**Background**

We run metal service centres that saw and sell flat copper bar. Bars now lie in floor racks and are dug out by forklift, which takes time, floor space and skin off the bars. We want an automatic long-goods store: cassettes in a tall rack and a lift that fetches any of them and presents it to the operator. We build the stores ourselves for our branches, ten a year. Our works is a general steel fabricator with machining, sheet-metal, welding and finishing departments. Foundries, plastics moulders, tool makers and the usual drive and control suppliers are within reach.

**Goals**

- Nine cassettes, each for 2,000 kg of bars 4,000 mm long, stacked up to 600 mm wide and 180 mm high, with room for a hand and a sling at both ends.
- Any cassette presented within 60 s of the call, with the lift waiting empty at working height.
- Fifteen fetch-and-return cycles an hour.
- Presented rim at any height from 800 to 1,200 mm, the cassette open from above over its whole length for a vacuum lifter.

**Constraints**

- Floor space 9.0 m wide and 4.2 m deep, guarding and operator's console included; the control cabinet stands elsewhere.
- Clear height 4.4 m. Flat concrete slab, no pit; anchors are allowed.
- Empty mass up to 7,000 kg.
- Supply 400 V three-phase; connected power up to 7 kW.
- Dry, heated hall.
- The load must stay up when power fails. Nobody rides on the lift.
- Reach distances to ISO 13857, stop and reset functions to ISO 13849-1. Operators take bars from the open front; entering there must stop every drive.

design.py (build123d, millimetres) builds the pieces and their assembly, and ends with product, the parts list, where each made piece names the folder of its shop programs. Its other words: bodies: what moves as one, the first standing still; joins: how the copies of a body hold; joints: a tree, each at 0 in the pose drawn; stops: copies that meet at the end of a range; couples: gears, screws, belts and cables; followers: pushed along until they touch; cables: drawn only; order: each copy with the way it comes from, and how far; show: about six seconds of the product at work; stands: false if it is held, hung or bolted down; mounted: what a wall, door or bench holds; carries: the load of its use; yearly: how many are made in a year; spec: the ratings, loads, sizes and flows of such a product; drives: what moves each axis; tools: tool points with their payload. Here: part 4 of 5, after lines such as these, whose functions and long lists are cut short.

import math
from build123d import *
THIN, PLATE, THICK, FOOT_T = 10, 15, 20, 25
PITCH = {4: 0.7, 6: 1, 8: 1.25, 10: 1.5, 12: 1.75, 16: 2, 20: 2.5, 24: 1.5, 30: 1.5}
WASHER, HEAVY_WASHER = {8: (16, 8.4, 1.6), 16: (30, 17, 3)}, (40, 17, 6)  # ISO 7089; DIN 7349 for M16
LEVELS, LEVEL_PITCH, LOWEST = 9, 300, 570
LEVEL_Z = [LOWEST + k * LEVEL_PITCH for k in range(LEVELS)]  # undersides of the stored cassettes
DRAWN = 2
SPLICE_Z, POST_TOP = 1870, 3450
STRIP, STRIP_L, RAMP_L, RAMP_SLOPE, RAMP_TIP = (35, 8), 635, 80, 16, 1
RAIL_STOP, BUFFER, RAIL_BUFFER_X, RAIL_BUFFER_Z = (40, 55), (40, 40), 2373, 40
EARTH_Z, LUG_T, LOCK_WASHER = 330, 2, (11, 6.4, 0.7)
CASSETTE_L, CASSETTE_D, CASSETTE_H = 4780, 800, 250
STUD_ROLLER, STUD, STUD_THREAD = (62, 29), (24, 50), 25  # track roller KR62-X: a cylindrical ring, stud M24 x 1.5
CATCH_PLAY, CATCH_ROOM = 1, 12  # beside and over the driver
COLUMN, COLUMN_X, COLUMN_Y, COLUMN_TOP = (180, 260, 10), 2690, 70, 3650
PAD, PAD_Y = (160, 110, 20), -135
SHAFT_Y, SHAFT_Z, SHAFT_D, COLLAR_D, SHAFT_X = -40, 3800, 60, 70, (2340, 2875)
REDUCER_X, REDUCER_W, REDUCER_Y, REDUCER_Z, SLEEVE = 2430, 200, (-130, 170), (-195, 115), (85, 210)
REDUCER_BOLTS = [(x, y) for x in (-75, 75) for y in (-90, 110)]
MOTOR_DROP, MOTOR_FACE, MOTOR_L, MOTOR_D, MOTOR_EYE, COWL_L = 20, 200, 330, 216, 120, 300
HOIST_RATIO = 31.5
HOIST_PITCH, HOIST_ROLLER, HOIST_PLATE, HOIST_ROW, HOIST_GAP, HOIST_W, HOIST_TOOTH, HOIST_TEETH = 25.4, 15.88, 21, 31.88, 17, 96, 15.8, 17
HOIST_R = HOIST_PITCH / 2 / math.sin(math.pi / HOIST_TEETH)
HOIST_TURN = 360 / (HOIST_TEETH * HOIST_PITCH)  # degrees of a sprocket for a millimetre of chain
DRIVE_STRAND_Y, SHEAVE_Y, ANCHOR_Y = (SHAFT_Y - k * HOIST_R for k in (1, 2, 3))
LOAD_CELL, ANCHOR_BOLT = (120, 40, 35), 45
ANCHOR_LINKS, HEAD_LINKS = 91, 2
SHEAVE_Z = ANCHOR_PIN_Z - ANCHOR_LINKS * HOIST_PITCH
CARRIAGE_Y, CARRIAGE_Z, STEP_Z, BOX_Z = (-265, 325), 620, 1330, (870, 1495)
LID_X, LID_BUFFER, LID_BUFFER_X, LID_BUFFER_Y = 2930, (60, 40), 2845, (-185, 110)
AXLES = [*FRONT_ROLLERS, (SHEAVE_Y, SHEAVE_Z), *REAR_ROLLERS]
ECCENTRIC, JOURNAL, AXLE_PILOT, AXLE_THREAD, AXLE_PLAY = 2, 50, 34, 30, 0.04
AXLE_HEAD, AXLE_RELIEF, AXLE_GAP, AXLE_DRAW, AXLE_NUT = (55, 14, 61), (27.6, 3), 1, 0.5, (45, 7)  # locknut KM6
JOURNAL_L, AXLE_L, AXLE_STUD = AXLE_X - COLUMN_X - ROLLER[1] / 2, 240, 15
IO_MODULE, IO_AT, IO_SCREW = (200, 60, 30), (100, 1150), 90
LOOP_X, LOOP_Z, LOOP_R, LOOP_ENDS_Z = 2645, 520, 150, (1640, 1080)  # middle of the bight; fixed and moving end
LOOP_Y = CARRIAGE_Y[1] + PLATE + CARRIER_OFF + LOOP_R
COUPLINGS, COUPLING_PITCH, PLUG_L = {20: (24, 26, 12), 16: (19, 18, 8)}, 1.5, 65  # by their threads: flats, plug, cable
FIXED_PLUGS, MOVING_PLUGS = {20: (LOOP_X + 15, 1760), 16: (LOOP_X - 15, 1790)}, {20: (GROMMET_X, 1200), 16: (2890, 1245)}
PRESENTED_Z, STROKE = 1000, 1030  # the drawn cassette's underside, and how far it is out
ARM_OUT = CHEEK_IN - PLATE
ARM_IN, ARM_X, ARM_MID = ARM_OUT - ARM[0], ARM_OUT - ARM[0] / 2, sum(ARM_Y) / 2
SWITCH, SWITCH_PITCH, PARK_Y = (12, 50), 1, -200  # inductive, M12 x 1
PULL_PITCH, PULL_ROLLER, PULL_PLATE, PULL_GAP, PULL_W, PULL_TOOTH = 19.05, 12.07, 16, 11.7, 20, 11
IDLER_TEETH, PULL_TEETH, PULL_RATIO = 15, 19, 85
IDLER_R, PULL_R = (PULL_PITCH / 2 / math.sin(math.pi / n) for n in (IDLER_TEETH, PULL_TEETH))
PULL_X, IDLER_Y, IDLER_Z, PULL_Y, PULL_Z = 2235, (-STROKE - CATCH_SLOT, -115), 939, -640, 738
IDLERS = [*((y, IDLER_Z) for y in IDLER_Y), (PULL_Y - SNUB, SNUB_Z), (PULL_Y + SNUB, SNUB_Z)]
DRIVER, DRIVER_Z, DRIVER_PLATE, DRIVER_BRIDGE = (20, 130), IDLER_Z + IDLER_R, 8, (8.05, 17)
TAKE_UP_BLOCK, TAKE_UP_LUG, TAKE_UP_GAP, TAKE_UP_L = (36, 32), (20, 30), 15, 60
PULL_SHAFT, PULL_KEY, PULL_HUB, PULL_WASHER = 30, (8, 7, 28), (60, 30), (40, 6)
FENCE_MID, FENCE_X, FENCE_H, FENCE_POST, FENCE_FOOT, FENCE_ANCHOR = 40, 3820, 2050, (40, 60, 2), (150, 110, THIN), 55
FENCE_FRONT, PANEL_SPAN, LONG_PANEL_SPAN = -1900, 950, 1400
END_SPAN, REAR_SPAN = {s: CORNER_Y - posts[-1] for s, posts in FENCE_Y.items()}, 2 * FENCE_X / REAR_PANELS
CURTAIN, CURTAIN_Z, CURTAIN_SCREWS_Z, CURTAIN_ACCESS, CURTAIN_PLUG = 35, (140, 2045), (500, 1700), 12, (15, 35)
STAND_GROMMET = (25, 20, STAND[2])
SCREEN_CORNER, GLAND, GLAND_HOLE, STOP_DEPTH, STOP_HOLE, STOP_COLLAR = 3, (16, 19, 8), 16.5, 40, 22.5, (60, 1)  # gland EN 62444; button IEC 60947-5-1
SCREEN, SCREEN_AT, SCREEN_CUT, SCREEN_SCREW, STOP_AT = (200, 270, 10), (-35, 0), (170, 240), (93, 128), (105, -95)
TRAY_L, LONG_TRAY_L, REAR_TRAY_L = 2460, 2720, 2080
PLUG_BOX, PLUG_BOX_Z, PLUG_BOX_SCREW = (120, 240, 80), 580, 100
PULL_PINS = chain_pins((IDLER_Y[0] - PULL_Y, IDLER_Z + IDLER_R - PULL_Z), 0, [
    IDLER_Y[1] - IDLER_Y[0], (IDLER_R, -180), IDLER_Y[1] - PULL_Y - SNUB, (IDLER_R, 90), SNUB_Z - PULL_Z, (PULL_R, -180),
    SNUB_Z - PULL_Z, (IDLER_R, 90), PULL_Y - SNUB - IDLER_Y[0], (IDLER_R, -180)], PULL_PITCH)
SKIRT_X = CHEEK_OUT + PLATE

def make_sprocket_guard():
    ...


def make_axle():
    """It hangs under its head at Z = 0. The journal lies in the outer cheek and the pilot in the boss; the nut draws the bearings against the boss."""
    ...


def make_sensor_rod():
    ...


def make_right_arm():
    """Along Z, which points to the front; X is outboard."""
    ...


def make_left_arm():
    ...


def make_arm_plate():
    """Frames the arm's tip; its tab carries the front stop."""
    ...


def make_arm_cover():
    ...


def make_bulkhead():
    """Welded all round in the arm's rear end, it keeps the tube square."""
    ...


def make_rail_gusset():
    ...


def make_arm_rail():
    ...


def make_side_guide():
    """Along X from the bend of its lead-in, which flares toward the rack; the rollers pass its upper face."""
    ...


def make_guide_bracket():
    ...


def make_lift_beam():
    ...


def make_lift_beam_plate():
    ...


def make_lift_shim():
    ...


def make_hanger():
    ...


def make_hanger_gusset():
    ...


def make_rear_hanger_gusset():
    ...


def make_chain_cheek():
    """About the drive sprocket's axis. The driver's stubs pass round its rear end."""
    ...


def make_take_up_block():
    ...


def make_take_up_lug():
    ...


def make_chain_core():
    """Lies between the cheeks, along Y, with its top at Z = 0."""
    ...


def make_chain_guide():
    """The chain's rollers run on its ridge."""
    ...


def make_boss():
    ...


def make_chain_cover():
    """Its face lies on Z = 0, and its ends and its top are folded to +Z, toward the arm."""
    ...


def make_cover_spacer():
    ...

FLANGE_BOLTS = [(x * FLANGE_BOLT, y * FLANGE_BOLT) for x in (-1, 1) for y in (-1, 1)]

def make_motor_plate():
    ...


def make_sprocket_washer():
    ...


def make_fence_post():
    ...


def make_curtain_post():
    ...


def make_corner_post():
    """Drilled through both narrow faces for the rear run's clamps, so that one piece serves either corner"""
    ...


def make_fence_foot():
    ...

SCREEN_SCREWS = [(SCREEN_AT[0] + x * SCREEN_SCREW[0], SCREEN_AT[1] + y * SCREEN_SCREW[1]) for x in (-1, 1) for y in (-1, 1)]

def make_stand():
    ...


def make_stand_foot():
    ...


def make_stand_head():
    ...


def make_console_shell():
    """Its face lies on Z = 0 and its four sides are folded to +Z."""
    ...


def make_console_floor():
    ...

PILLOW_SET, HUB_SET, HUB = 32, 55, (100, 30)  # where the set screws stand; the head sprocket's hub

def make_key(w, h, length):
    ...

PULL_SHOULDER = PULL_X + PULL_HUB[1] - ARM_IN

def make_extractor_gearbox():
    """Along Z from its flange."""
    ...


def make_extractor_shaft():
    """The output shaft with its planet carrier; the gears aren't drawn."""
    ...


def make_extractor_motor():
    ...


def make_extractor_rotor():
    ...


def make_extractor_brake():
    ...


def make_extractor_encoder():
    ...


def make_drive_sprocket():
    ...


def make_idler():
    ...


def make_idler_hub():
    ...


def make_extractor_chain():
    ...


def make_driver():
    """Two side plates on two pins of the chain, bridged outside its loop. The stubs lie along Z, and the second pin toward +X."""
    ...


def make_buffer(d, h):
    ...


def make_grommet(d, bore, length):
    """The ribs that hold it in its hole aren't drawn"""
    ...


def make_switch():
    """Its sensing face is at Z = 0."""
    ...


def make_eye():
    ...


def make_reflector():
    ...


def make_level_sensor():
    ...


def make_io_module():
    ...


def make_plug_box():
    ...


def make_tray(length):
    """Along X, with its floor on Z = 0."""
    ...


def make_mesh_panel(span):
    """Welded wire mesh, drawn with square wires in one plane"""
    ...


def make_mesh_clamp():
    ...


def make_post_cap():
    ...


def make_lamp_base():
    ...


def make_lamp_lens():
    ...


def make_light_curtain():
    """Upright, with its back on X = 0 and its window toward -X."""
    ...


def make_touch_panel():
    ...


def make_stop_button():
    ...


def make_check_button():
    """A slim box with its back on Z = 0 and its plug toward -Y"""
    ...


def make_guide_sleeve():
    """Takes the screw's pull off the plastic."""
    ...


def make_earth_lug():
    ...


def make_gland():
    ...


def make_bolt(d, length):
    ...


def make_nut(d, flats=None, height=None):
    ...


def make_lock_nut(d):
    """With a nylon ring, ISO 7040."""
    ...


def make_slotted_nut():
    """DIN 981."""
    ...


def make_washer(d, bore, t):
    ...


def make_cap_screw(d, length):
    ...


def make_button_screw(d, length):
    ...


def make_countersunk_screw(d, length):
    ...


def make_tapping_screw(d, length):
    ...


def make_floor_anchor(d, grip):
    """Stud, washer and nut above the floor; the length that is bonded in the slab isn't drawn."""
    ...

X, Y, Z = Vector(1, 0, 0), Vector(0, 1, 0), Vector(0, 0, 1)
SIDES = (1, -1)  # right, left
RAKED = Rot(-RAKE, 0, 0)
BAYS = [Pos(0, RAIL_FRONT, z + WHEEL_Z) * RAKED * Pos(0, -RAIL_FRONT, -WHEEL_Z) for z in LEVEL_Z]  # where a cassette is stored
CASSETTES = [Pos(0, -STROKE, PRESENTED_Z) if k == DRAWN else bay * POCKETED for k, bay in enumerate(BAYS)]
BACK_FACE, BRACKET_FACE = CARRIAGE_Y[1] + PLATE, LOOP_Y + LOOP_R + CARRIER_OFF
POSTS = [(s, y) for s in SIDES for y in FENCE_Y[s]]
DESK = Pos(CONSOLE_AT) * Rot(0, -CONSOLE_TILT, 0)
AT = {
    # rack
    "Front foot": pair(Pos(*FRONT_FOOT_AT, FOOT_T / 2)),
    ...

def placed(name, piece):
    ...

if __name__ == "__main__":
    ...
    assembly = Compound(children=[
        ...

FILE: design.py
        *placed("Sprocket guard", make_sprocket_guard()),  # Sprocket guard
        *placed("Axle", make_axle()),  # Axle
        *placed("Axle nut", make_slotted_nut()),  # Axle nut
        *placed("Input module", make_io_module()),  # Input module
        *placed("Module screw", make_cap_screw(6, 40)),  # Module screw
        *placed("Light barrier", make_eye()),  # Light barrier
        *placed("Barrier screw", make_cap_screw(4, 30)),  # Barrier screw
        *placed("Reflector", make_reflector()),  # Reflector
        *placed("Reflector screw", make_cap_screw(4, 16)),  # Reflector screw
        *placed("Sensor rod", make_sensor_rod()),  # Sensor rod
        *placed("Rod bolt", make_bolt(10, 30)),  # Rod bolt
        *placed("Level sensor", make_level_sensor()),  # Level sensor
        *placed("Sensor screw", make_cap_screw(6, 35)),  # Sensor screw
        *placed("Right arm", make_right_arm()),  # Right arm
        *placed("Left arm", make_left_arm()),  # Left arm
        *placed("Arm plate", make_arm_plate()),  # Arm plate
        *placed("Arm cover", make_arm_cover()),  # Arm cover
        *placed("Arm cover screw", make_button_screw(6, 12)),  # Arm cover screw
        *placed("Arm buffer", make_buffer(*BUFFER)),  # Arm buffer
        *placed("Arm rail", make_arm_rail()),  # Arm rail
        *placed("Bulkhead", make_bulkhead()),  # Bulkhead
        *placed("Rail gusset", make_rail_gusset()),  # Rail gusset
        *placed("Side guide", make_side_guide()),  # Side guide
        *placed("Side guide screw", make_countersunk_screw(8, 20)),  # Side guide screw
        *placed("Guide bracket", make_guide_bracket()),  # Guide bracket
        *placed("Guide washer", make_washer(*WASHER[8])),  # Guide washer
        *placed("Guide bolt", make_bolt(8, 16)),  # Guide bolt
        *placed("Proximity switch", make_switch()),  # Proximity switch
        *placed("Switch nut", make_nut(12, 17, 4)),  # Switch nut
        *placed("Limit switch", make_switch()),  # Limit switch
        *placed("Limit nut", make_nut(12, 17, 4)),  # Limit nut
        *placed("Lift beam", make_lift_beam()),  # Lift beam
        *placed("Lift beam plate", make_lift_beam_plate()),  # Lift beam plate
        *placed("Lift shim", make_lift_shim()),  # Lift shim
        *placed("Hanger", make_hanger()),  # Hanger
        *placed("Hanger gusset", make_hanger_gusset()),  # Hanger gusset
        *placed("Rear hanger gusset", make_rear_hanger_gusset()),  # Rear hanger gusset
        *placed("Lift bolt", make_bolt(12, 40)),  # Lift bolt
        *placed("Lift nut", make_lock_nut(12)),  # Lift nut
        *placed("Motor plate", make_motor_plate()),  # Motor plate
        *placed("Extractor gearbox", make_extractor_gearbox()),  # Extractor gearbox
        *placed("Extractor motor", make_extractor_motor()),  # Extractor motor
        *placed("Extractor rotor", make_extractor_rotor()),  # Extractor rotor
        *placed("Extractor brake", make_extractor_brake()),  # Extractor brake
        *placed("Extractor encoder", make_extractor_encoder()),  # Extractor encoder
        *placed("Extractor shaft", make_extractor_shaft()),  # Extractor shaft
        *placed("Flange screw", make_cap_screw(8, 20)),  # Flange screw
        *placed("Sprocket key", make_key(*PULL_KEY)),  # Sprocket key
        *placed("Drive sprocket", make_drive_sprocket()),  # Drive sprocket
        *placed("Sprocket washer", make_sprocket_washer()),  # Sprocket washer
        *placed("Sprocket bolt", make_bolt(10, 25)),  # Sprocket bolt
        *placed("Boss", make_boss()),  # Boss
        *placed("Chain cheek", make_chain_cheek()),  # Chain cheek
        *placed("Chain core", make_chain_core()),  # Chain core
        *placed("Core bolt", make_bolt(12, 70)),  # Core bolt
        *placed("Chain guide", make_chain_guide()),  # Chain guide
        *placed("Guide sleeve", make_guide_sleeve()),  # Guide sleeve
        *placed("Guide screw", make_cap_screw(6, 16)),  # Guide screw
        *placed("Idler", make_idler()),  # Idler
        *placed("Idler hub", make_idler_hub()),  # Idler hub
        *placed("Take-up block", make_take_up_block()),  # Take-up block
        *placed("Take-up lug", make_take_up_lug()),  # Take-up lug
        *placed("Take-up screw", make_bolt(8, TAKE_UP_L)),  # Take-up screw
        *placed("Take-up nut", make_nut(8)),  # Take-up nut
        *placed("Take-up bolt", make_bolt(16, 100)),  # Take-up bolt
        *placed("End idler bolt", make_bolt(16, 65)),  # End idler bolt
        *placed("Snub idler bolt", make_bolt(16, 70)),  # Snub idler bolt
        *placed("Idler nut", make_nut(16)),  # Idler nut
        *placed("Chain cover", make_chain_cover()),  # Chain cover
        *placed("Cover spacer", make_cover_spacer()),  # Cover spacer
        *placed("Cover bolt", make_bolt(8, 16)),  # Cover bolt
        *placed("Extractor chain", make_extractor_chain()),  # Extractor chain
        *placed("Driver", make_driver()),  # Driver
        *placed("Curtain post", make_curtain_post()),  # Curtain post
        *placed("Fence post", make_fence_post()),  # Fence post
        *placed("Fence foot", make_fence_foot()),  # Fence foot
        *placed("Corner post", make_corner_post()),  # Corner post
        *placed("Rear fence post", make_fence_post()),  # Rear fence post
        *placed("Rear fence foot", make_fence_foot()),  # Rear fence foot
        *placed("Fence anchor", make_floor_anchor(10, FENCE_FOOT[2])),  # Fence anchor
        *placed("Post cap", make_post_cap()),  # Post cap
        *placed("Mesh panel", make_mesh_panel(PANEL_SPAN)),  # Mesh panel
        *placed("Long mesh panel", make_mesh_panel(LONG_PANEL_SPAN)),  # Long mesh panel
        *placed("Right end mesh panel", make_mesh_panel(END_SPAN[1])),  # Right end mesh panel
        *placed("Left end mesh panel", make_mesh_panel(END_SPAN[-1])),  # Left end mesh panel
        *placed("Rear mesh panel", make_mesh_panel(REAR_SPAN)),  # Rear mesh panel
        *placed("Mesh clamp", make_mesh_clamp()),  # Mesh clamp
        *placed("Clamp screw", make_tapping_screw(6.3, 22)),  # Clamp screw
        *placed("Check button", make_check_button()),  # Check button
        *placed("Check button screw", make_tapping_screw(4.2, 38)),  # Check button screw
        *placed("Light curtain", make_light_curtain()),  # Light curtain
        *placed("Curtain screw", make_cap_screw(6, 12)),  # Curtain screw
        *placed("Lamp base", make_lamp_base()),  # Lamp base
        *placed("Lamp lens", make_lamp_lens()),  # Lamp lens
        *placed("Stand foot", make_stand_foot()),  # Stand foot
        *placed("Stand anchor", make_floor_anchor(10, THIN)),  # Stand anchor
        *placed("Stand", make_stand()),  # Stand
        *placed("Stand grommet", make_grommet(*STAND_GROMMET)),  # Stand grommet
        *placed("Stand head", make_stand_head()),  # Stand head
        *placed("Console floor", make_console_floor()),  # Console floor
        *placed("Stand screw", make_button_screw(6, 8)),  # Stand screw
        *placed("Console shell", make_console_shell()),  # Console shell
        *placed("Console screw", make_tapping_screw(4.2, 9.5)),  # Console screw
        *placed("Touch panel", make_touch_panel()),  # Touch panel
        *placed("Panel screw", make_cap_screw(4, 8)),  # Panel screw
        *placed("Stop collar", make_washer(STOP_COLLAR[0], STOP_HOLE, STOP_COLLAR[1])),  # Stop collar
        *placed("Stop button", make_stop_button()),  # Stop button
        *placed("Stop nut", make_nut(22, 27, 6)),  # Stop nut
        *placed("Console gland", make_gland()),  # Console gland
        *placed("Gland nut", make_nut(16, height=8)),  # Gland nut
        *placed("Rear tray", make_tray(REAR_TRAY_L)),  # Rear tray
        *placed("Right tray", make_tray(LONG_TRAY_L)),  # Right tray
        *placed("Left tray", make_tray(TRAY_L)),  # Left tray
        *placed("Riser tray", make_tray(TRAY_L)),  # Riser tray
        *placed("Riser screw", make_cap_screw(6, 10)),  # Riser screw
        *placed("Earth lug", make_earth_lug()),  # Earth lug
        *placed("Toothed washer", make_washer(*LOCK_WASHER)),  # Toothed washer
        *placed("Earth stud", make_cap_screw(6, 10)),  # Earth stud
        *placed("Plug box", make_plug_box()),  # Plug box
        *placed("Plug box screw", make_cap_screw(6, 90)),  # Plug box screw
    ])


# ================================================================ the product
def every(*names):
    return [f"{name}-{k + 1}" for name in names for k in range(len(AT[name]))]


def share(name, k, shares):
    """The k-th of so many equal runs of a piece's copies."""
    n = len(AT[name]) // shares
    return every(name)[k * n:(k + 1) * n]


def hand(s, *names):
    """The copies on the right (1) or left (-1)."""
    return [copy for name in names for copy in share(name, SIDES.index(s), 2)]


def one(s, name, k=0):
    return hand(s, name)[k]


def arm_of(s):
    return "Right arm-1" if s > 0 else "Left arm-1"


def of_cassette(k, *names):
    return [copy for name in names for copy in share(name, k, LEVELS)]


def thread(male, d, start, end, pitch=None):
    return {"male": male, "d": d, "pitch": pitch or PITCH[d], "from": list(start), "to": list(end)}


def made(material, finish, *names, **more):
    return {name: {"folder": name.lower().replace(" ", "_").replace("-", "_"), "material": material, "finish": finish, **more} for name in names}


def bought(name, finish, grams, material="steel C45", **more):
    return {"bought": name, "finish": finish, "material": material, "grams": grams, **more}


def standard(name, *pieces):
    return {piece: {"bought": name} for piece in pieces}


S235, S355, CRMO, STAINLESS = "mild steel S235", "structural steel S355", "alloy steel 42CrMo4", "stainless steel 304"
GREY, YELLOW, WHITE, BLACK, BRIGHT = "#d2d6d8 paint", "#f3c600 paint", "#ebebe4 paint", "black plastic", "zinc steel"
HOIST_UNIT = "helical-bevel gearbox brake motor 400 V 3 kW 1450 rpm, ratio 31.5, hollow shaft 60, brake 40 N m, absolute encoder, thermal protector"
PULL_UNIT = "planetary gearbox servo motor 400 V 370 W 1400 rpm, ratio 85, with brake, encoder and thermal protector"
PULL_CHAIN = f"roller chain ISO 606 12B-1, {len(PULL_PINS) - 1} links, with driver link"
HOIST_CHAIN = "roller chain ISO 606 16B-3, one length of 283 links with two connecting links"
PILLOW_UNIT, IDLER_UNIT, BALL_BEARING = "pillow block bearing UCP212", "idler sprocket 12B-1, 15 teeth, with ball bearing", "ball bearing 6208-2RS"
STUD_THREADS = [thread(True, STUD[0], (0, 0, STUD_THREAD - STUD[1]), (0, 0, -STUD[1]))]
SWITCH_THREADS = [thread(True, SWITCH[0], (0, 0, 0), (0, 0, SWITCH[1]), SWITCH_PITCH)]
TRAYS = {"Rear tray": REAR_TRAY_L, "Right tray": LONG_TRAY_L, "Left tray": TRAY_L, "Riser tray": TRAY_L}
SWITCH_NUT = bought("lock nut M12 x 1", BRIGHT, 4, "brass C360", threads=[thread(False, SWITCH[0], (0, 0, 0), (0, 0, 4), SWITCH_PITCH)])
BUFFER_STUD = [thread(True, 10, (0, 0, 0), (0, 0, -THIN))]
BUFFER_UNIT = bought("rubber buffer 40 x 40 with stud M10", "black rubber", 75, "rubber", threads=BUFFER_STUD)
FLOOR_ANCHOR = bought("floor anchor bolt M10", BRIGHT, 28)

PIECES = {
    **made(S355, GREY, "Lower front post", "Upper front post", "Lower rear post", "Upper rear post", "Rail", "Long lug", "Short lug", "Limit tab", "Splice plate",
           "Column", "Column angle", "Head plate", "Head gusset", "Shelf", "Shelf gusset", "Front plate", "Rear plate", "Outer cheek", "Rear floor", "Bottom plate",
           "Box floor", "Box lid", "Inner roller bar", "Outer roller block", "Right arm", "Left arm", "Arm plate", "Arm rail", "Lift beam", "Lift beam plate", "Hanger",
           "Hanger gusset", "Rear hanger gusset", "Motor plate", "Boss", "Inner cheek", "Rear cheek", "Bulkhead", "Rail gusset", "Rail stop", "Chain keeper",
           "Post flange", "Rail strip", "Rail ramp", "Rail guide", "Outer head rib", "Inner head rib", "Keeper bridge", "Inner roller block", "Axle boss", "Sprocket guard"),
    **made(S235, GREY, "Front foot", "Rear foot", "Foot gusset", "Side tie", "Side diagonal", "Loop bracket", "Low tie", "Top beam", "Beam plate", "Brace tab", "Brace",
           "Beam sleeve", "Splice sleeve", "Side guide", "Guide bracket", "Stand foot", "Stand", "Stand head", "Barrier tab", "Column pilot"),
    **made(S355, "#59606a steel", "Track", "Inner track", "Outer track"),
    **made(S355, YELLOW, "Cassette beam", "End block", "Roller bar", "Catch"),
    **made(S235, YELLOW, "Cassette wall", "Cassette end", "Rib", "Curtain post", "Fence post", "Fence foot"),
    **made(S235, GREY, "Corner post"), **made(S235, GREY, "Rear fence post", folder="fence_post"), **made(S235, GREY, "Rear fence foot", folder="fence_foot"),
    **made(S235, WHITE, "Pillow spacer", "Chain cheek", "Chain core", "Cover spacer", "Take-up block", "Take-up lug"),
    **made("steel DC01", GREY, "Box cover", "Arm cover"),
    **made("steel DC01", WHITE, "Chain cover"),
    **made("galvanised steel DX51D", BRIGHT, "Lift shim", "Pillow shim"),
    **made(S235, BRIGHT, "Shaft washer", "Sprocket washer", "Bearing sleeve"),
    **made("steel C45", "steel", "Head shaft"),
    **made("steel C45", BRIGHT, "Chain anchor"),
    **made(CRMO, "steel", "Load roller"),
    **made(CRMO, "steel", "Axle", threads=[thread(True, AXLE_THREAD, (0, 0, AXLE_STUD - AXLE_RELIEF[1] - AXLE_L), (0, 0, -AXLE_L))]),
    **made("steel C45", "blackened steel", "Sensor rod"),
    **made("HDPE", "#16885a plastic", "Chain guide"),
    **made("rubber", "black rubber", "Floor pad"),
    **made(STAINLESS, "stainless steel", "Console shell", "Console floor"),
    "Hoist reducer": bought(HOIST_UNIT, WHITE, 42000, "cast iron", threads=[thread(False, 16, (x, y, REDUCER_Z[0]), (x, y, REDUCER_Z[0] + 30)) for x, y in REDUCER_BOLTS]),
    "Hoist sleeve": bought(HOIST_UNIT, "steel", 7500),
    "Hoist motor": bought(HOIST_UNIT, WHITE, 24000, "aluminium A380"),
    "Hoist rotor": bought(HOIST_UNIT, "steel", 14000),
    "Lifting eye": bought(HOIST_UNIT, WHITE, 150),
    "Hoist brake": bought(HOIST_UNIT, "blackened steel", 7000),
    "Hoist encoder": bought(HOIST_UNIT, BLACK, 600, "aluminium A380"),
    "Hoist cowl": bought(HOIST_UNIT, WHITE, 2500, "steel DC01"),
    "Head key": bought("parallel key DIN 6885 A 18 x 11 x 90", "steel", 134),

    "Head sprocket": bought("sprocket 16B-3, 17 teeth, bore 60 with keyway", "blackened steel", 7000, threads=[thread(False, 10, (-HUB[0] / 2, 0, HUB_SET), (-SHAFT_D / 2, 0, HUB_SET))]),
    "Carriage sprocket": bought("sprocket 16B-3, 17 teeth, bored for bearings 6208", "blackened steel", 4900),
    "Pillow block": bought(PILLOW_UNIT, "#8d9aa8 paint", 3900, "cast iron"),
    "Pillow insert": bought(PILLOW_UNIT, "steel", 850, threads=[thread(False, 10, (38, 0, PILLOW_SET), (SHAFT_D / 2, 0, PILLOW_SET))]),
    "Anchor strand": bought(HOIST_CHAIN, "#202022 steel", 18500),
    "Head strand": bought(HOIST_CHAIN, "#202022 steel", 19000),
    "Anchor pin": bought("hardened pin 8.28 of a 16B-3 connecting link, with head and groove", "steel", 44, "case-hardening steel 16MnCr5"),
    "Load cell": bought("double-ended shear beam load cell 2 t, 24 V, two channels 4-20 mA", "stainless steel", 1100, "stainless steel 420",
                        threads=[thread(False, 20, (0, 0, LOAD_CELL[2]), (0, 0, 2))]),
    "Bearing outer": bought(BALL_BEARING, "steel", 215, "bearing steel 100Cr6"),
    "Bearing inner": bought(BALL_BEARING, "steel", 155, "bearing steel 100Cr6"),
    "Axle nut": bought("self-locking slotted nut DIN 981 KM6, M30 x 1.5", "steel", 44, threads=[thread(False, AXLE_THREAD, (0, 0, 0), (0, 0, AXLE_NUT[1]))]),
    "Lug washer": bought("heavy washer DIN 7349 17 x 40 x 6", BRIGHT, 48),
    "Cassette roller": bought("stud track roller KR62-X, cylindrical ring", "blackened steel", 780, threads=STUD_THREADS),
    "Side roller": bought("eccentric stud track roller KRE62-X, cylindrical ring", "blackened steel", 800, threads=STUD_THREADS),
    "Lid buffer": bought("rubber buffer 60 x 40 with stud M10", "black rubber", 160, "rubber", threads=BUFFER_STUD),
    "Arm buffer": BUFFER_UNIT,
    "Rail buffer": BUFFER_UNIT,
    "Grommet": bought("ribbed cable grommet 50", "black rubber", 25, "rubber"),
    "Cable bush": bought("ribbed cable grommet 32", "black rubber", 7, "rubber"),
    "Stand grommet": bought("ribbed cable grommet 25", "black rubber", 2, "rubber"),
    "Energy chain": bought("energy chain 50 x 26 inside, R150, 2.15 m, with its fixed end", BLACK, 1900, "PA6-GF30"),
    "Energy chain end": bought("moving end bracket for energy chain 50 x 26", BLACK, 45, "PA6-GF30"),
    "Motor coupling": bought("hybrid connector M23, 630 V 20 A, bulkhead socket with angled plug", BRIGHT, 180, "zinc", threads=[thread(True, 20, (0, 0, 0), (0, 0, -THICK), COUPLING_PITCH)]),
    "Bus coupling": bought("hybrid connector M12, 30 V 6 A, bulkhead socket with angled plug", BRIGHT, 90, "zinc", threads=[thread(True, 16, (0, 0, 0), (0, 0, -THICK), COUPLING_PITCH)]),
    "Input module": bought("fieldbus input module 24 V, 8 x M12", BLACK, 400, "PA6-GF30"),
    "Light barrier": bought("polarised retro-reflective sensor 24 V, red LED, cone 3 degrees, range 8 m on a reflector 32 x 50", "#c0202a plastic", 45, "ABS"),
    "Reflector": bought("prism reflector 32 x 50", "#e8eef4 plastic", 14, "acrylic"),
    "Level mark": bought("self-adhesive reflective mark 40 x 20", "#e8eef4 plastic", 0.5, "acrylic"),
    "Level sensor": bought("reflex mark sensor 24 V", BLACK, 30, "ABS"),
    "Proximity switch": bought("inductive proximity switch M12 24 V, flush, range 8 mm", BRIGHT, 25, "brass C360", threads=SWITCH_THREADS),
    "Limit switch": bought("inductive safety switch M12 24 V, PL d, two outputs that open when damped, range 4 mm", BRIGHT, 25, "brass C360", threads=SWITCH_THREADS),
    "Switch nut": SWITCH_NUT,
    "Limit nut": SWITCH_NUT,
    "Guide sleeve": bought("flanged steel sleeve 8 x 6.2 x 8", BRIGHT, 1.7),
    "Toothed washer": bought("toothed lock washer DIN 6798 A 6.4", BRIGHT, 0.35, "spring steel"),
    "Earth lug": bought("ring cable lug M6, 10 mm2", "copper", 9, "copper"),
    "Extractor gearbox": bought(PULL_UNIT, GREY, 3800, threads=[thread(False, 8, (*at, 0), (*at, 15)) for at in FLANGE_BOLTS]),
    "Extractor motor": bought(PULL_UNIT, GREY, 3600, "aluminium A380"),
    "Extractor rotor": bought(PULL_UNIT, "steel", 1400),
    "Extractor brake": bought(PULL_UNIT, "blackened steel", 800),
    "Extractor encoder": bought(PULL_UNIT, BLACK, 100, "aluminium A380"),
    "Extractor shaft": bought(PULL_UNIT, "steel", 2400, threads=[thread(False, 10, (0, 0, PULL_SHOULDER - 34), (0, 0, PULL_SHOULDER - 10))]),
    "Sprocket key": bought("parallel key DIN 6885 A 8 x 7 x 28", "steel", 12),
    "Drive sprocket": bought("sprocket 12B-1, 19 teeth, bore 30 with keyway", "blackened steel", 1200),
    "Idler": bought(IDLER_UNIT, "blackened steel", 480),
    "Idler hub": bought(IDLER_UNIT, "steel", 105),
    "Extractor chain": bought(PULL_CHAIN, "#202022 steel", 3000),
    "Driver": bought(PULL_CHAIN, "steel", 370),
    "Rack anchor": bought("bonded floor anchor bolt M20", BRIGHT, 230),
    "Fence anchor": FLOOR_ANCHOR,
    "Stand anchor": FLOOR_ANCHOR,
    "Mesh panel": bought("guard mesh panel 934 x 1980", "#c4c8ca paint", 5500, S235),
    "Long mesh panel": bought("guard mesh panel 1384 x 1980", "#c4c8ca paint", 8100, S235),
    "Right end mesh panel": bought("guard mesh panel 684 x 1980", "#c4c8ca paint", 4000, S235),
    "Left end mesh panel": bought("guard mesh panel 1184 x 1980", "#c4c8ca paint", 6900, S235),
    "Rear mesh panel": bought("guard mesh panel 1512 x 1980", "#c4c8ca paint", 8800, S235),
    "Mesh clamp": bought("mesh panel clamp", "#35383a paint", 58, "aluminium A380"),
    "Post cap": bought("tube plug 60 x 40", BLACK, 25, "HDPE"),
    "Light curtain": bought("safety light curtain 24 V, type 4, 1800 high", YELLOW, 3200, "aluminium 6063-T6",
                            threads=[thread(False, 6, (0, 0, z - CURTAIN_Z[0]), (-14, 0, z - CURTAIN_Z[0])) for z in CURTAIN_SCREWS_Z]),
    "Check button": bought("push button box 24 V 0.1 A, 1 NO contact, with M12 plug", BLACK, 120, "PA6"),
    "Lamp base": bought("signal lamp 24 V 3 W, red and green", BLACK, 260, "ABS"),
    "Lamp lens": bought("signal lamp 24 V 3 W, red and green", "#e8eef4 plastic", 380, "PC"),
    "Touch panel": bought("touch panel 10 inch 24 V 15 W", "#2c3238 plastic", 1900, "PC",
                          threads=[thread(False, 4, (x - SCREEN_AT[0], y - SCREEN_AT[1], 0), (x - SCREEN_AT[0], y - SCREEN_AT[1], 8)) for x, y in SCREEN_SCREWS]),
    "Stop button": bought("emergency stop button 22 mm, 2 NC contacts 24 V 2 A", "#d0182a plastic", 65, "PA6", threads=[thread(True, 22, (0, 0, 0), (0, 0, -15), 1.5)]),
    "Stop nut": bought("ring nut M22 x 1.5", BLACK, 2, "PA6", threads=[thread(False, 22, (0, 0, 0), (0, 0, 6), 1.5)]),
    "Stop collar": bought("emergency stop backing disc 60", "#f3c600 plastic", 3, "PVC"),
    **{name: bought(f"perforated cable tray 100 x 60 x {length}", BRIGHT, round(2.3 * length), "galvanised steel DX51D") for name, length in TRAYS.items()},
    "Plug box": bought("connector box 400 V 32 A and 24 V, with coded sockets and glands", GREY, 3200, "aluminium A380"),
    **standard("ISO4017 M16x200", "Splice bolt"), **standard("ISO4017 M16x160", "Beam bolt"), **standard("ISO4017 M16x130", "Pillow bolt"),
    **standard("ISO4017 M16x100", "Take-up bolt"), **standard("ISO4017 M16x70", "Snub idler bolt"), **standard("ISO4017 M16x65", "End idler bolt"),
    **standard("ISO4017 M16x50", "Jack screw", "Lug bolt"),
    **standard("ISO4017 M16x40", "Reducer bolt", "Post bolt"), **standard("ISO4017 M16x35", "Brace bolt"), **standard("ISO4017 M12x50", "Anchor bolt"),
    **standard("ISO4017 M20x50", "Shaft bolt"), **standard("ISO4017 M12x70", "Core bolt"), **standard("ISO4017 M12x40", "Lift bolt"),
    **standard("ISO4017 M10x25", "Sprocket bolt", "Bridge bolt"), **standard("ISO4017 M10x30", "Rod bolt"), **standard("ISO4017 M8x16", "Guide bolt", "Cover bolt"),
    **standard("ISO4017 M8x60", "Take-up screw"), **standard("ISO4032 M8", "Take-up nut"), **standard("ROD M20x120", "Anchor stud"), **standard("ISO4032 M20", "Anchor nut"),
    **standard("ISO4032 M16", "Splice nut", "Beam nut", "Brace nut", "Lug nut", "Idler nut", "Jack nut", "Post nut"), **standard("ISO7089 M16", "Pillow washer"),
    **standard("ISO7040 M16", "Pillow nut"), **standard("ISO7040 M12", "Lift nut"), **standard("DIN6799 7", "Anchor clip"), **standard("ISO7089 M8", "Guide washer"),
    **standard("ISO4035 M24x1.5", "Roller nut", "Side roller nut"), **standard("ISO4035 M16x1.5", "Gland nut"), **standard("GLAND M16", "Console gland"),
    **standard("ISO4762 M6x90", "Plug box screw"), **standard("ISO4762 M8x20", "Flange screw"), **standard("ISO4762 M6x10", "Riser screw", "Earth stud"),
    **standard("ISO4762 M6x12", "Curtain screw", "Energy chain screw"), **standard("ISO4762 M6x40", "Module screw"), **standard("ISO4762 M6x35", "Sensor screw"),
    **standard("ISO4762 M6x16", "Guide screw"), **standard("ISO4762 M4x30", "Barrier screw"), **standard("ISO4762 M4x8", "Panel screw"),
    **standard("ISO7380 M6x12", "Cover screw", "Arm cover screw"), **standard("ISO7380 M6x8", "Stand screw"), **standard("ISO4026 M10x10", "Set screw"),
    **standard("ISO4762 M4x16", "Reflector screw"), **standard("ISO10642 M8x20", "Side guide screw"), **standard("TAPPING 6.3x22", "Clamp screw"), **standard("TAPPING 4.2x9.5", "Console screw"),
    **standard("TAPPING 4.2x38", "Check button screw"),
}

# ---------------------------------------------------------------- bodies, joints and drives
CASSETTE_PIECES = ("Cassette beam", "End block", "Cassette wall", "Cassette end", "Roller bar", "Rib", "Catch", "Cassette roller", "Roller nut")
LIFT_PIECES = (
    "Front plate", "Rear plate", "Outer cheek", "Inner cheek", "Rear cheek", "Rear floor", "Bottom plate", "Box floor", "Box lid", "Box cover", "Cover screw",
    "Lid buffer", "Grommet", "Cable bush", "Inner roller bar", "Outer roller block", "Side roller", "Bearing inner", "Bearing sleeve", "Axle boss", "Sprocket guard",
    "Axle nut", "Axle", "Input module", "Module screw", "Sensor rod", "Rod bolt", "Level sensor", "Sensor screw", "Right arm", "Left arm", "Arm plate",
    "Arm buffer", "Arm rail", "Bulkhead", "Rail gusset", "Side guide", "Guide bracket", "Guide washer", "Guide bolt", "Proximity switch", "Switch nut", "Lift beam",
    "Lift beam plate", "Lift shim", "Hanger", "Hanger gusset", "Rear hanger gusset", "Lift bolt", "Lift nut", "Motor plate", "Extractor gearbox", "Extractor motor", "Extractor brake",
    "Extractor encoder", "Flange screw", "Boss", "Chain cheek", "Chain core", "Core bolt", "Chain guide", "Guide sleeve", "Guide screw", "Idler hub",
    "End idler bolt", "Snub idler bolt", "Idler nut", "Chain cover", "Cover spacer", "Extractor chain", "Cover bolt", "Take-up block", "Take-up lug",
    "Take-up screw", "Take-up nut", "Take-up bolt", "Inner roller block", "Side roller nut", "Arm cover", "Arm cover screw", "Side guide screw", "Energy chain end")
NAME = {1: "right", -1: "left"}
WHEELS = ("lower front roller", "upper front roller", "carriage sprocket", "lower rear roller", "upper rear roller")
IDLER_NAMES = ("front idler", "rear idler", "front snub", "rear snub")
HOIST_RANGE = [FOOT_T + PAD[2] - CARRIAGE_Z, COLUMN_TOP - BOX_Z[1] - THIN - LID_BUFFER[1]]
TO_LEVEL = LEVEL_Z[DRAWN] - PRESENTED_Z


def wheels(s):
    rollers = hand(s, "Load roller")
    return [*rollers[:2], one(s, "Carriage sprocket"), *rollers[2:]]


def of_axle(s, k, name):
    return hand(s, name)[2 * k:2 * k + 2]


BODIES = {
    "frame": [],  # with the eight stored cassettes, of which the lift can draw any
    "lift": [*every(*LIFT_PIECES), *every("Light barrier")[:2], *every("Barrier screw")[:4], *every("Reflector")[:2], *every("Reflector screw")[:4],
             *(copy for s in SIDES for copy in (one(s, "Motor coupling", 1), one(s, "Bus coupling", 1), *hand(s, "Energy chain screw")[2:]))],
    "cassette": of_cassette(DRAWN, *CASSETTE_PIECES)}
JOINTS = [
    {"name": "hoist", "type": "slide", "on": "frame", "moves": "lift", "at": [COLUMN_X, COLUMN_Y, SHEAVE_Z], "axis": [0, 0, 1], "range": HOIST_RANGE},
    {"name": "extract", "type": "slide", "on": "lift", "moves": "cassette", "at": [PULL_X, IDLER_Y[0], DRIVER_Z], "axis": [0, 1, 0], "range": [0, STROKE],
     "after": {"hoist": TO_LEVEL}, "lifts_off": True}]
COUPLES = []


def spins(name, on, copies, at, axis=(1, 0, 0), **couple):
    """A body on a hinge of its own, and what turns it; the guide rollers run free."""
    BODIES[name] = copies
    JOINTS.append({"name": name, "type": "hinge", "on": on, "moves": name, "at": list(at), "axis": list(axis)})
    COUPLES.extend([{"follows": name, **couple}] if couple else [])


for s in SIDES:
    head, pull, chain = f"{NAME[s]} head shaft", f"{NAME[s]} drive sprocket", one(s, "Extractor chain")
    spins(head, "frame", hand(s, "Hoist sleeve", "Head shaft", "Head key", "Shaft washer", "Shaft bolt", "Head sprocket", "Pillow insert", "Set screw"),
          (s * COLUMN_X, SHAFT_Y, SHAFT_Z), drive="hoist", ratio=-2 * HOIST_TURN, cable=True)
    spins(f"{NAME[s]} hoist rotor", "frame", hand(s, "Hoist rotor"), (s * REDUCER_X, SHAFT_Y + MOTOR_FACE, SHAFT_Z - MOTOR_DROP), (0, 1, 0),
          drive=head, ratio=s * HOIST_RATIO, between=hand(s, "Hoist rotor", "Hoist sleeve"), unit=True)
    for k, (name, wheel, at) in enumerate(zip(WHEELS, wheels(s), AXLES)):
        how = dict(drive=head, ratio=-0.5, cable=True) if "sprocket" in name else {}
        spins(f"{NAME[s]} {name}", "lift", [wheel, *of_axle(s, k, "Bearing outer")], (s * COLUMN_X, *at), **how)
    spins(pull, "lift", hand(s, "Extractor shaft", "Sprocket key", "Drive sprocket", "Sprocket washer", "Sprocket bolt"), (s * PULL_X, PULL_Y, PULL_Z),
          drive="extract", ratio=-360 / (PULL_TEETH * PULL_PITCH), between=hand(s, "Drive sprocket", "Driver"), belt=chain)
    spins(f"{NAME[s]} extractor rotor", "lift", hand(s, "Extractor rotor"), (s * ARM_X, PULL_Y, PULL_Z),
          drive=pull, ratio=PULL_RATIO, between=hand(s, "Extractor rotor", "Extractor shaft"), unit=True)
    for name, idler, at in zip(IDLER_NAMES, hand(s, "Idler"), IDLERS):
        spins(f"{NAME[s]} {name}", "lift", [idler], (s * PULL_X, *at), drive=pull, between=[idler, one(s, "Drive sprocket")], belt=chain, crossed="snub" in name)

FOLLOWERS = []
for s in SIDES:
    name = f"{NAME[s]} driver"
    BODIES[name] = hand(s, "Driver")
    JOINTS.append({"name": name, "type": "slide", "on": "cassette", "moves": name, "at": [s * PULL_X, IDLER_Y[0], DRIVER_Z], "axis": [0, 0, -1],
                   "range": [-CATCH_ROOM - CATCH_PLAY / 2, IDLER_R], "comes_out": True})
    FOLLOWERS.append({"joint": name, "between": hand(s, "Driver", "Extractor chain"), "toward": 1})

# Hoist, each side: 19.8 N m x 31.5 x 0.94 = 586 N m on a radius of 69, reeved 2:1, lifts 16.5 kN at 10 m/min.
# Extractor, each side: 2.5 N m x 85 x 0.9 = 190 N m on a radius of 58 pulls 3.25 kN at 6 m/min.
# Each axis has two motors, which run in step electronically. The right one is named, and the ratings are those of both
DRIVES = [
    {"joint": "hoist", "by": hand(1, "Hoist motor", "Hoist rotor"), "rated": 33000, "peak": 49500, "speed": 167, "brake": True},
    {"joint": "extract", "by": hand(1, "Extractor motor", "Extractor rotor"), "rated": 6500, "peak": 9750, "speed": 100, "brake": True}]

# ---------------------------------------------------------------- joins (all welds are MAG fillets) and order of assembly
# Studs, set screws, buffers and the bolts and plain nuts of shafts, anchors, keepers, idlers, rollers and guides go in with thread locker.
JOINS = []


def put(copies, way, travel=100):
    return {"put": [copies] if isinstance(copies, str) else copies, "from": list(way), "travel": travel}


def weld(copies, way, onto, travel=100):
    """The step that adds these copies to a weldment, each with a seam to all of onto."""
    step = put(copies, way, travel)
    JOINS.extend([copy, other, "weld"] for copy in step["put"] for other in onto)
    return step


def joined(how, step, *onto):
    JOINS.extend([copy, other, how] for copy, other in zip(step["put"], onto))
    return step


def group(name, steps, way, travel=100):
    """Builds a group aside, and puts it in."""
    return [{"group": name, "steps": steps}, put(f"@{name}", way, travel)]


def side_frame(s, upper):
    """One of the two stacked halves of a side of the rack."""
    out, half = s * X, slice(2, 4) if upper else slice(0, 2)
    levels = [k for k, z in enumerate(LEVEL_Z) if (z > SPLICE_Z) == upper]
    posts = hand(s, "Upper front post", "Upper rear post") if upper else hand(s, "Lower front post", "Lower rear post")
    steps = [{"put": posts}, weld(hand(s, "Side tie")[half], out, posts), weld(hand(s, "Side diagonal")[half], out, posts)]
    sleeves = hand(s, "Beam sleeve")
    if upper:
        steps += [weld(sleeves[2:4], out, posts[:1], 140), weld(sleeves[4:], out, posts[1:], 140), weld(hand(s, "Splice sleeve"), Y, posts[1:], 180)]
    else:
        steps.append(weld(sleeves[:2], out, posts[1:], 140))
        for k, foot in enumerate(hand(s, "Front foot", "Rear foot")):
            steps += [weld(foot, -Z, [posts[k]]), weld(hand(s, "Foot gusset")[2 * k:2 * k + 2], Z, [posts[k], foot], 20)]
        steps += [weld(one(s, "Splice plate"), Y, [posts[1]]), weld(one(s, "Loop bracket"), out, [posts[1]]), weld(one(s, "Column pilot"), Z, [one(s, "Front foot")])]
    if s > 0:
        steps.append(weld(f"Barrier tab-{1 + upper}", -out, posts[:1]))
    rails = [one(s, "Rail", k) for k in levels]
    steps += [weld(one(s, "Post flange", upper), -Z if upper else Z, posts[:1]), weld(rails, -out, posts),
              *(joined("weld", put([one(s, name, k) for k in levels], Plane(RAKED).z_dir), *rails) for name in ("Rail guide", "Rail strip", "Rail ramp", "Rail stop")),
              weld([one(s, name, upper) for name in ("Long lug", "Short lug", "Limit tab")], out, posts[:1]),
              weld(hand(s, "Brace tab")[half], Y, posts[1:]), put([one(s, "Rail buffer", k) for k in levels], -Plane(RAKED).y_dir, 30)]
    return group(f"{NAME[s]} {'upper' if upper else 'lower'} frame", steps, Z, 300)


def cross_beam(beam, plates, k, way):
    return group(f"{beam} with plates", [{"put": [beam]}, *(weld(one(s, plates, k), s * X, [beam]) for s in SIDES)], way, 300)


def cassette(k):
    beams, walls, ends, bars, blocks, rollers, nuts = (of_cassette(k, name) for name in (
        "Cassette beam", "Cassette wall", "Cassette end", "Roller bar", "End block", "Cassette roller", "Roller nut"))
    up, back = Plane(CASSETTES[k]).z_dir, Plane(CASSETTES[k]).y_dir
    steps = [{"put": beams}, joined("weld", put(walls, up, 300), *beams), weld(of_cassette(k, "Rib"), -up, walls), weld(of_cassette(k, "Catch"), -back, beams[:1])]
    for i, s in enumerate(SIDES):
        two = slice(2 * i, 2 * i + 2)
        steps += [weld(ends[i], s * X, beams + walls), weld(bars[i], s * X, [ends[i]]), joined("weld", put(blocks[two], s * X), *beams)]
    for i, s in enumerate(SIDES):
        two = slice(2 * i, 2 * i + 2)
        steps += [put(rollers[two], s * X), put(nuts[two], -s * X, 40)]
        if k != DRAWN:
            JOINS.extend([roller, one(s, name, k), "rests"] for roller, name in zip(rollers[two], ("Rail strip", "Rail")))
    bay = Plane(BAYS[k])
    path = [300 * up] if k == DRAWN else [(STRIP[1] + 1) * bay.z_dir, -(CASSETTE_D + 100) * bay.y_dir]
    return [{"group": f"cassette {k + 1}", "steps": steps}, {"put": [f"@cassette {k + 1}"], "path": [list(move) for move in path]}]


def wheel_on_axle(s, k):
    out, wheel = s * X, wheels(s)[k]
    outer, inner = of_axle(s, k, "Bearing outer"), of_axle(s, k, "Bearing inner")
    steps = [{"put": [wheel]}, joined("press", put([outer[0], inner[0]], -out, 40), wheel), put(one(s, "Bearing sleeve", k), out), joined("press", put([outer[1], inner[1]], out, 40), wheel)]
    return [*group(f"{NAME[s]} {WHEELS[k]} with bearings", steps, Z if k else -Z, 900), put(one(s, "Axle", k), out, 260), put(one(s, "Axle nut", k), -out, 30)]


def chain_frame(s):
    """Cheeks, idlers and guide are bolted up on the bench, and go onto the arm as one."""
    out, (outboard, inboard), lugs, blocks = s * X, hand(s, "Chain cheek"), hand(s, "Take-up lug"), hand(s, "Take-up block")
    steps = [
        {"put": [outboard]}, weld(one(s, "Chain core"), -out, [outboard]), weld(lugs[1], out, [outboard]),
        *(put([hub, idler], -out) for hub, idler in zip(hand(s, "Idler hub"), hand(s, "Idler"))),
        *group(f"{NAME[s]} inboard cheek", [{"put": [inboard]}, weld([lugs[0], *hand(s, "Cover spacer")], -out, [inboard])], -out),
        put(blocks[0], -out), put(hand(s, "Take-up bolt", "End idler bolt", "Snub idler bolt"), -out, 120), put(blocks[1], out), put(hand(s, "Idler nut"), out, 40),
        put(hand(s, "Take-up nut"), Y, 20), put(hand(s, "Take-up screw"), Y, 70),
        put(one(s, "Chain guide"), Z), put(hand(s, "Guide sleeve"), Z), put(hand(s, "Guide screw"), Z)]
    return group(f"{NAME[s]} chain frame", steps, -out)


def extractor(s):
    out = s * X
    return [
        put(hand(s, "Extractor gearbox", "Extractor motor", "Extractor rotor", "Extractor brake", "Extractor encoder", "Extractor shaft"), out, 150),
        put(hand(s, "Flange screw"), -out), put(one(s, "Sprocket key"), Plane(AT["Sprocket key"][SIDES.index(s)]).x_dir, 15),
        put(one(s, "Drive sprocket"), -out), put(one(s, "Sprocket washer"), -out), put(one(s, "Sprocket bolt"), -out),
        *chain_frame(s), put(hand(s, "Core bolt"), -out), {"put": hand(s, "Extractor chain", "Driver"), "in_place": "threaded"},
        put(one(s, "Chain cover"), -out), put(hand(s, "Cover bolt"), -out)]


def carriage(s):
    """The carriage and its arm are one weldment. The axles' holes are bored in line after welding."""
    out, arm, eye = s * X, arm_of(s), ("Light barrier", "Barrier screw") if s > 0 else ("Reflector", "Reflector screw")
    face, rear, outer, inner, back, floor, bar = (one(s, name) for name in (
        "Front plate", "Rear plate", "Outer cheek", "Inner cheek", "Rear cheek", "Rear floor", "Inner roller bar"))
    steps = [
        {"put": [outer]}, weld(one(s, "Outer roller block"), out, [outer]), weld(face, -Y, [outer]), weld(rear, Y, [outer]), weld(floor, -Z, [outer, rear]),
        weld(bar, -Z, [floor, rear]), weld(one(s, "Inner roller block"), -Z, [bar]), weld(back, -out, [floor, rear]),
        weld(one(s, "Box floor"), -Z, [outer, face, rear]), weld(one(s, "Box lid"), Z, [outer, face, rear]),
        weld(inner, -out, [face]), weld(one(s, "Bottom plate"), -Z, [outer, inner]), weld(one(s, "Sprocket guard"), Z, [outer, inner], 400),
        weld(hand(s, "Axle boss")[:3], out, [inner]), weld(hand(s, "Axle boss")[3:], out, [back]),
        weld(arm, -out, [inner]), weld(one(s, "Arm plate"), -Y, [arm]), weld(one(s, "Bulkhead"), Y, [arm], 30),
        weld(one(s, "Arm rail"), Z, [arm]), weld(one(s, "Rail gusset"), -Z, hand(s, "Bulkhead", "Arm rail")), weld(hand(s, "Hanger"), -Z, [arm]),
        joined("weld", weld(hand(s, "Hanger gusset", "Rear hanger gusset"), -Z, [arm]), *hand(s, "Hanger")),
        weld(one(s, "Motor plate"), -out, [arm]), weld(hand(s, "Boss"), -out, [arm]),
        put(one(s, "Sensor rod"), -out), put(one(s, "Rod bolt"), out, 40), *(step for k in range(len(AXLES)) for step in wheel_on_axle(s, k)),
        put(one(s, "Side roller"), -Y, 60), {"put": [one(s, "Side roller", 1)], "path": [[0, -52, 0], [s * 150, 0, 0]]},
        put(one(s, "Side roller nut"), Y, 40), {"put": [one(s, "Side roller nut", 1)], "path": [[0, 30, 0], [s * 150, 0, 0]]},
        put(hand(s, "Guide bracket"), Z), put(hand(s, "Guide washer"), Z), put(hand(s, "Guide bolt"), Z), put(one(s, "Side guide"), Z), put(hand(s, "Side guide screw"), -out),
        put(one(s, "Proximity switch"), out, 60), put(one(s, "Proximity switch", 1), -out, 60), put(one(s, "Switch nut"), out, 60), put(one(s, "Switch nut", 1), -out, 30),
        put(one(s, "Arm buffer"), Y, 30), put(hand(s, "Lid buffer"), Z), put(one(s, "Arm cover"), -Y), put(hand(s, "Arm cover screw"), -Y),
        joined("press", put(one(s, "Grommet"), -Y), face), put([one(s, "Motor coupling", 1), one(s, "Bus coupling", 1), one(s, "Energy chain end")], Y, 40),
        put(hand(s, "Energy chain screw")[2:], Y, 40),
        joined("press", put(hand(s, "Cable bush")[:2], out, 30), *[outer] * 2), joined("press", put(hand(s, "Cable bush")[2:], -out, 30), *[inner] * 3),
        put(one(s, "Input module"), out, 150), put(hand(s, "Module screw"), out, 150), put(every(eye[0])[:2], -out), put(every(eye[1])[:4], -out),
        put(one(s, "Level sensor"), -out), put(one(s, "Sensor screw"), -out),
        *extractor(s), put(one(s, "Box cover"), out), put(hand(s, "Cover screw"), out)]
    return group(f"{NAME[s]} carriage", steps, -Z, 1600)


def column(s):
    """The carriage is run onto the column from its foot end, and its rollers are set, before the column is stood on its pilot."""
    out, tube, top, ribs = s * X, one(s, "Column"), one(s, "Head plate"), hand(s, "Inner head rib", "Outer head rib")
    steps = [
        {"put": [tube]}, *(weld(track, way, [tube]) for track, way in zip(hand(s, "Track", "Outer track", "Inner track"), (-Y, Y, out, -out))),
        weld(hand(s, "Column angle"), -out, [tube]), weld(top, Z, [tube]), weld(ribs[0], -out, [tube, top]), weld(ribs[1], out, [tube, top]),
        weld(one(s, "Head gusset"), out, [ribs[1], top]), weld(one(s, "Shelf"), -out, ribs[:1]), weld(hand(s, "Shelf gusset"), -out, [ribs[0], one(s, "Shelf")], 250),
        put(one(s, "Load cell"), Z), put(hand(s, "Anchor bolt"), Z), put(one(s, "Anchor stud"), Z, 130), put(one(s, "Chain anchor"), -Z), put(one(s, "Anchor nut"), Z),
        *carriage(s)]
    return [{"group": f"{NAME[s]} column", "steps": steps}, {"put": [f"@{NAME[s]} column"], "path": [[0, 0, 40], [0, -800, 0]]},
            put(hand(s, "Lug nut"), -Y, 80), put(hand(s, "Lug washer"), -out, 30), put(hand(s, "Lug bolt"), -out, 60)]


def head(s):
    out = s * X
    return [
        put(hand(s, "Hoist reducer", "Hoist sleeve", "Hoist motor", "Lifting eye", "Hoist rotor", "Hoist brake", "Hoist encoder", "Hoist cowl"), Z, 300),
        *({"put": [bolt], "path": [[0, 0, -55], [-s * 400, 0, 0]]} for bolt in hand(s, "Reducer bolt")[::-1]),
        *group(f"{NAME[s]} keyed shaft", [{"put": hand(s, "Head shaft")}, put(hand(s, "Head key"), Z, 30)], out, 250),
        put(one(s, "Shaft washer"), -out), put(one(s, "Shaft bolt"), -out), put(one(s, "Head sprocket"), out, 260), put(one(s, "Set screw"), -Z, 25),
        put(hand(s, "Pillow block", "Pillow insert"), out), put(one(s, "Set screw", 1), Z, 50), put(one(s, "Pillow spacer"), out), put(one(s, "Pillow shim"), out),
        put(hand(s, "Pillow washer"), Z), put(hand(s, "Pillow bolt"), Z, 150), put(hand(s, "Pillow nut"), -Z, 35),
        {"put": hand(s, "Anchor strand", "Head strand"), "in_place": "threaded"},
        *group(f"{NAME[s]} keeper", [{"put": hand(s, "Keeper bridge")}, weld(one(s, "Chain keeper"), Z, hand(s, "Keeper bridge"))], Z, 300), put(hand(s, "Bridge bolt"), Z),
        joined("linked", put(hand(s, "Anchor pin"), out, 110), *hand(s, "Anchor strand", "Head strand")),
        joined("snap", put(hand(s, "Anchor clip"), Z, 20), *hand(s, "Anchor pin")),
        {"put": hand(s, "Energy chain"), "path": [[0, 0, -80], [s * 400, 0, 0]]}, put(hand(s, "Energy chain screw")[:2], -Y, 40),
        put([one(s, "Motor coupling"), one(s, "Bus coupling")], -Y, 40)]


def guarding():
    feet = every("Fence foot", "Rear fence foot")
    posts = iter(every("Fence post"))
    posts = [one(s, "Curtain post") if y == FENCE_FRONT else next(posts) for s, y in POSTS] + every("Corner post", "Rear fence post")
    steps = [step for post, foot in zip(posts, feet) for step in group(f"{post} on its foot", [{"put": [foot]}, weld(post, Z, [foot])], Z)]
    steps += [put(every("Fence anchor"), Z, 40), joined("press", put(every("Post cap"), Z), *posts[1:]), joined("press", put(every("Lamp base", "Lamp lens"), Z), posts[0])]
    steps += [put("Check button-1", -X), put(every("Check button screw"), -X)]

    def run(out):
        """The panels, clamps and screws of the run that faces this way."""
        kinds = (("Mesh panel", "Long mesh panel", "Right end mesh panel", "Left end mesh panel", "Rear mesh panel"), ("Mesh clamp",), ("Clamp screw",))
        return [put([copy for name in names for copy, at in zip(every(name), AT[name]) if Plane(at).z_dir == out], out) for names in kinds]

    for s in SIDES:
        steps += [put(one(s, "Light curtain"), -Y), put(hand(s, "Curtain screw"), s * X), *run(s * X)]
    return steps + run(Y)


def level_marks(s):
    """The lowest mark lies behind the arm, and is brought in over it."""
    marks, posts = hand(s, "Level mark"), [one(s, "Lower front post" if at.position.Z < SPLICE_Z else "Upper front post") for at in AT["Level mark"]]
    lowest = {"put": marks[:1], "path": [[0, -20, 0], [0, 0, 200], [0, -STROKE, 0]]}
    return [joined("glue", lowest, posts[0]), joined("glue", put(marks[1:], -Y, 20), *posts[1:])]


def console():
    up = Plane(DESK).z_dir
    stand = [{"put": ["Stand foot-1"]}, weld("Stand-1", Z, ["Stand foot-1"]), weld("Stand head-1", up, ["Stand-1"])]
    shell = [{"put": ["Console shell-1"]}, put("Touch panel-1", up), put(every("Panel screw"), -up), put("Stop collar-1", up), put("Stop button-1", up), put("Stop nut-1", -up)]
    return [*group("stand", stand, Z), put(every("Stand anchor"), Z, 40), *(joined("press", put(one(s, "Stand grommet"), s * X, 20), "Stand-1") for s in SIDES),
            put("Console floor-1", up), put(every("Stand screw"), up), put(every("Console gland"), -up, 20),
            put(every("Gland nut"), up), *group("desk", shell, up, 150), *(put(hand(s, "Console screw"), s * Y) for s in SIDES)]


ORDER = [
    *side_frame(1, False), *side_frame(-1, False), *cross_beam("Low tie-1", "Beam plate", 0, -Y), *side_frame(1, True), *side_frame(-1, True),
    put(every("Splice bolt"), Y, 220), *({"put": hand(s, "Splice nut"), "path": [[0, -40, 0], [s * 300, 0, 0]]} for s in SIDES),
    put(every("Post bolt"), Z, 50), put(every("Post nut"), -Z, 25),
    put(every("Brace")[1::2], -Y, 12), put(every("Brace")[::2], Y), put(every("Brace bolt"), -Y, 50), put(every("Brace nut"), Y),
    *cross_beam("Top beam-1", "Beam plate", 1, Z), *cross_beam("Top beam-2", "Beam plate", 2, Z),
    *(step for s in SIDES for step in (put(hand(s, "Beam bolt"), -s * X, 300), put(hand(s, "Beam nut"), s * X, 40))),
    put(every("Jack nut"), Z, 30), put(every("Jack screw"), Z, 60), *(put(anchor, Z, 70) for anchor in every("Rack anchor")),
    *(step for k in range(LEVELS) if k != DRAWN for step in cassette(k)),
    *column(1), *column(-1), joined("glue", put(every("Floor pad"), -Y, 150), *every("Front foot")),
    *cross_beam("Lift beam-1", "Lift beam plate", 0, -Z), *cross_beam("Lift beam-2", "Lift beam plate", 1, -Z), *(put(shim, -Z, 300) for shim in every("Lift shim")),
    *(step for s in SIDES for step in (put(hand(s, "Lift bolt"), -s * X, 50), put(hand(s, "Lift nut"), s * X, 25))),
    *(step for s in SIDES for step in (put(one(s, "Riser tray"), s * X), put(hand(s, "Riser screw"), s * X))),
    *head(1), *head(-1), *cassette(DRAWN),
    *(step for s in SIDES for step in (put(hand(s, "Limit switch"), -s * X, 55), *(put(nut, s * X, 40) for nut in hand(s, "Limit nut")), *level_marks(s))),
    put("Light barrier-3", Z, 50), put(every("Barrier screw")[4:], Z, 50), put("Reflector-3", -Z, 50), put(every("Reflector screw")[4:], -Z, 50),
    put("Earth lug-1", -X), put("Toothed washer-1", -X), put("Earth stud-1", -X), put("Plug box-1", -X), put(every("Plug box screw"), -X, 140),
    *(put(tray, Z) for tray in every("Rear tray", "Right tray", "Left tray")), *guarding(), *console()]

# ---------------------------------------------------------------- chains and cables
CHAIN_STEEL, ORANGE_LEAD, EARTH, BLACK_LEAD = "#202022 steel", "#e8761a rubber", "green and yellow rubber", "black rubber"
LANE_X, FLOOR_LANE_Z, RAMP, OVER_TRAY_Z = 2565, 12, 200, 120
PLUG_BOX_TOP, PLUG_BOX_UNDER = PLUG_BOX_Z + PLUG_BOX[1] / 2, PLUG_BOX_Z - PLUG_BOX[1] / 2
TRUNKS = {  # in the riser (x and y), in the floor tray, between them
    "hoist": (LANE_X, 715, 900, 110), "encoder": (LANE_X, 733, 920, 135), "extractor": (LANE_X, 765, 940, 160), "bus": (LANE_X, 782, 960, 185),
    "load": (2548, 724, 887, 85), "limit": (2548, 750, 911, 72)}
TERMINALS_Y, SOCKET_X = SHAFT_Y + MOTOR_FACE + 210, SKIRT_X + IO_MODULE[2] + 10
SOCKETS = [(IO_AT[0] + y, IO_AT[1] + z) for y in (-54, -18, 18, 54) for z in (-15, 15)]
MOTOR_PLUG = (ARM_IN + 280, PULL_Y - 65, PULL_Z)
EYE_X = ARM_OUT - 15


def rounded(body, d, corners):
    """The points of a cable that follows these corners on one body. It bends to a corner's fourth number, or to 3.5 diameters."""
    radii, corners = [(*c, 3.5 * d)[3] for c in corners], [Vector(tuple(c)[:3]) for c in corners]
    ways = [(b - a).normalized() for a, b in zip(corners, corners[1:])]
    points = [(corners[0], ways[0])]
    for at, radius, before, after in zip(corners[1:], radii[1:], ways, ways[1:]):
        reach = radius * math.tan(math.radians(before.get_angle(after)) / 2)
        points += [(at - before * reach, before), (at + after * reach, after)]
    return [[body, [round(v, 1) for v in at], [round(v, 3) for v in way]] for at, way in [*points, (corners[-1], ways[-1])]]


def cable(d, finish, frame=(), lift=()):
    return {"d": d, "finish": finish, "through": [point for body, corners in (("frame", frame), ("lift", lift)) if corners for point in rounded(body, d, corners)]}


def sided(s, *corners):
    return [(s * x, *rest) for x, *rest in corners]


def running_chain(s):
    top = SHAFT_Z - HEAD_LINKS * HOIST_PITCH - HOIST_PLATE / 2

    def on_wheel(body, x, turn):
        c, n = math.cos(math.radians(turn)), math.sin(math.radians(turn))
        return [body, [s * COLUMN_X + x, SHEAVE_Y - HOIST_R * c, SHEAVE_Z - HOIST_R * n], [0, n, -c]]

    def up(body, x, z):
        return [body, [s * COLUMN_X + x, DRIVE_STRAND_Y, z], [0, 0, 1]]

    plates = [{"d": d, "finish": CHAIN_STEEL, "through": [on_wheel("frame", e * x, 9), *(on_wheel("lift", e * x, turn) for turn in (25, 90, 135, 180)), up("frame", e * x, top)]}
              for d, x in ((14, HOIST_ROW / 2), (8, HOIST_W / 2 - 4)) for e in (-1, 1)]
    clear = 2.2 * HOIST_PITCH  # where a row of rollers leaves the teeth
    head, wheel = f"{NAME[s]} head shaft", f"{NAME[s]} carriage sprocket"
    rollers = [{"d": 15, "finish": CHAIN_STEEL,
                "through": [up(low, x, SHEAVE_Z + clear), up("lift", x, SHEAVE_Z + 2 * clear), up("frame", x, SHAFT_Z - 2 * clear), up(high, x, SHAFT_Z - clear)]}
               for x, low, high in ((-s * HOIST_ROW, "lift", "frame"), (0, wheel, head), (s * HOIST_ROW, "lift", head))]
    return plates + rollers


def trunk(s, name):
    """From the connector box to the foot of a riser tray."""
    x, y, lane, z = TRUNKS[name]
    if s < 0:
        return [(-x, y, PLUG_BOX_TOP)]
    down = [(x, y, z), (x, lane, z), (x - RAMP, lane, FLOOR_LANE_Z)]
    return [(-x, y, PLUG_BOX_UNDER), *sided(-1, *down), *down[::-1]]


def to_head(s, name, z, *onward):
    x, y = TRUNKS[name][:2]
    return [*trunk(s, name), *sided(s, (x, y, z), *(onward or [(x, TERMINALS_Y, z)]))]


def to_loop(s, name, d):
    (x, z), y = FIXED_PLUGS[d], TRUNKS[name][1]
    return to_head(s, name, z, (x, y, z), (x, BRACKET_FACE + THICK, z))


def loop(s, d, finish):
    """The length that flexes in the energy chain, with a plug at each end."""
    (x, z), (box_x, box_z), near, far = FIXED_PLUGS[d], MOVING_PLUGS[d], LOOP_Y - LOOP_R, LOOP_Y + LOOP_R
    bight = [(x, far, z - PLUG_L), (x, far, LOOP_Z - LOOP_R, LOOP_R - 1), (x, near, LOOP_Z - LOOP_R, LOOP_R - 1), (x, near, LOOP_Z + 10)]
    return cable(COUPLINGS[d][2], finish, sided(s, *bight), sided(s, (x, near, LOOP_ENDS_Z[1] + 30), (x, near, box_z), (box_x - PLUG_L, near, box_z)))


def in_box(d, y):
    x, z = MOVING_PLUGS[d]
    return [(x, BACK_FACE - THICK, z), (x, y, z)]


def socket(k, x):
    return [(x, *SOCKETS[k]), (SOCKET_X, *SOCKETS[k])]
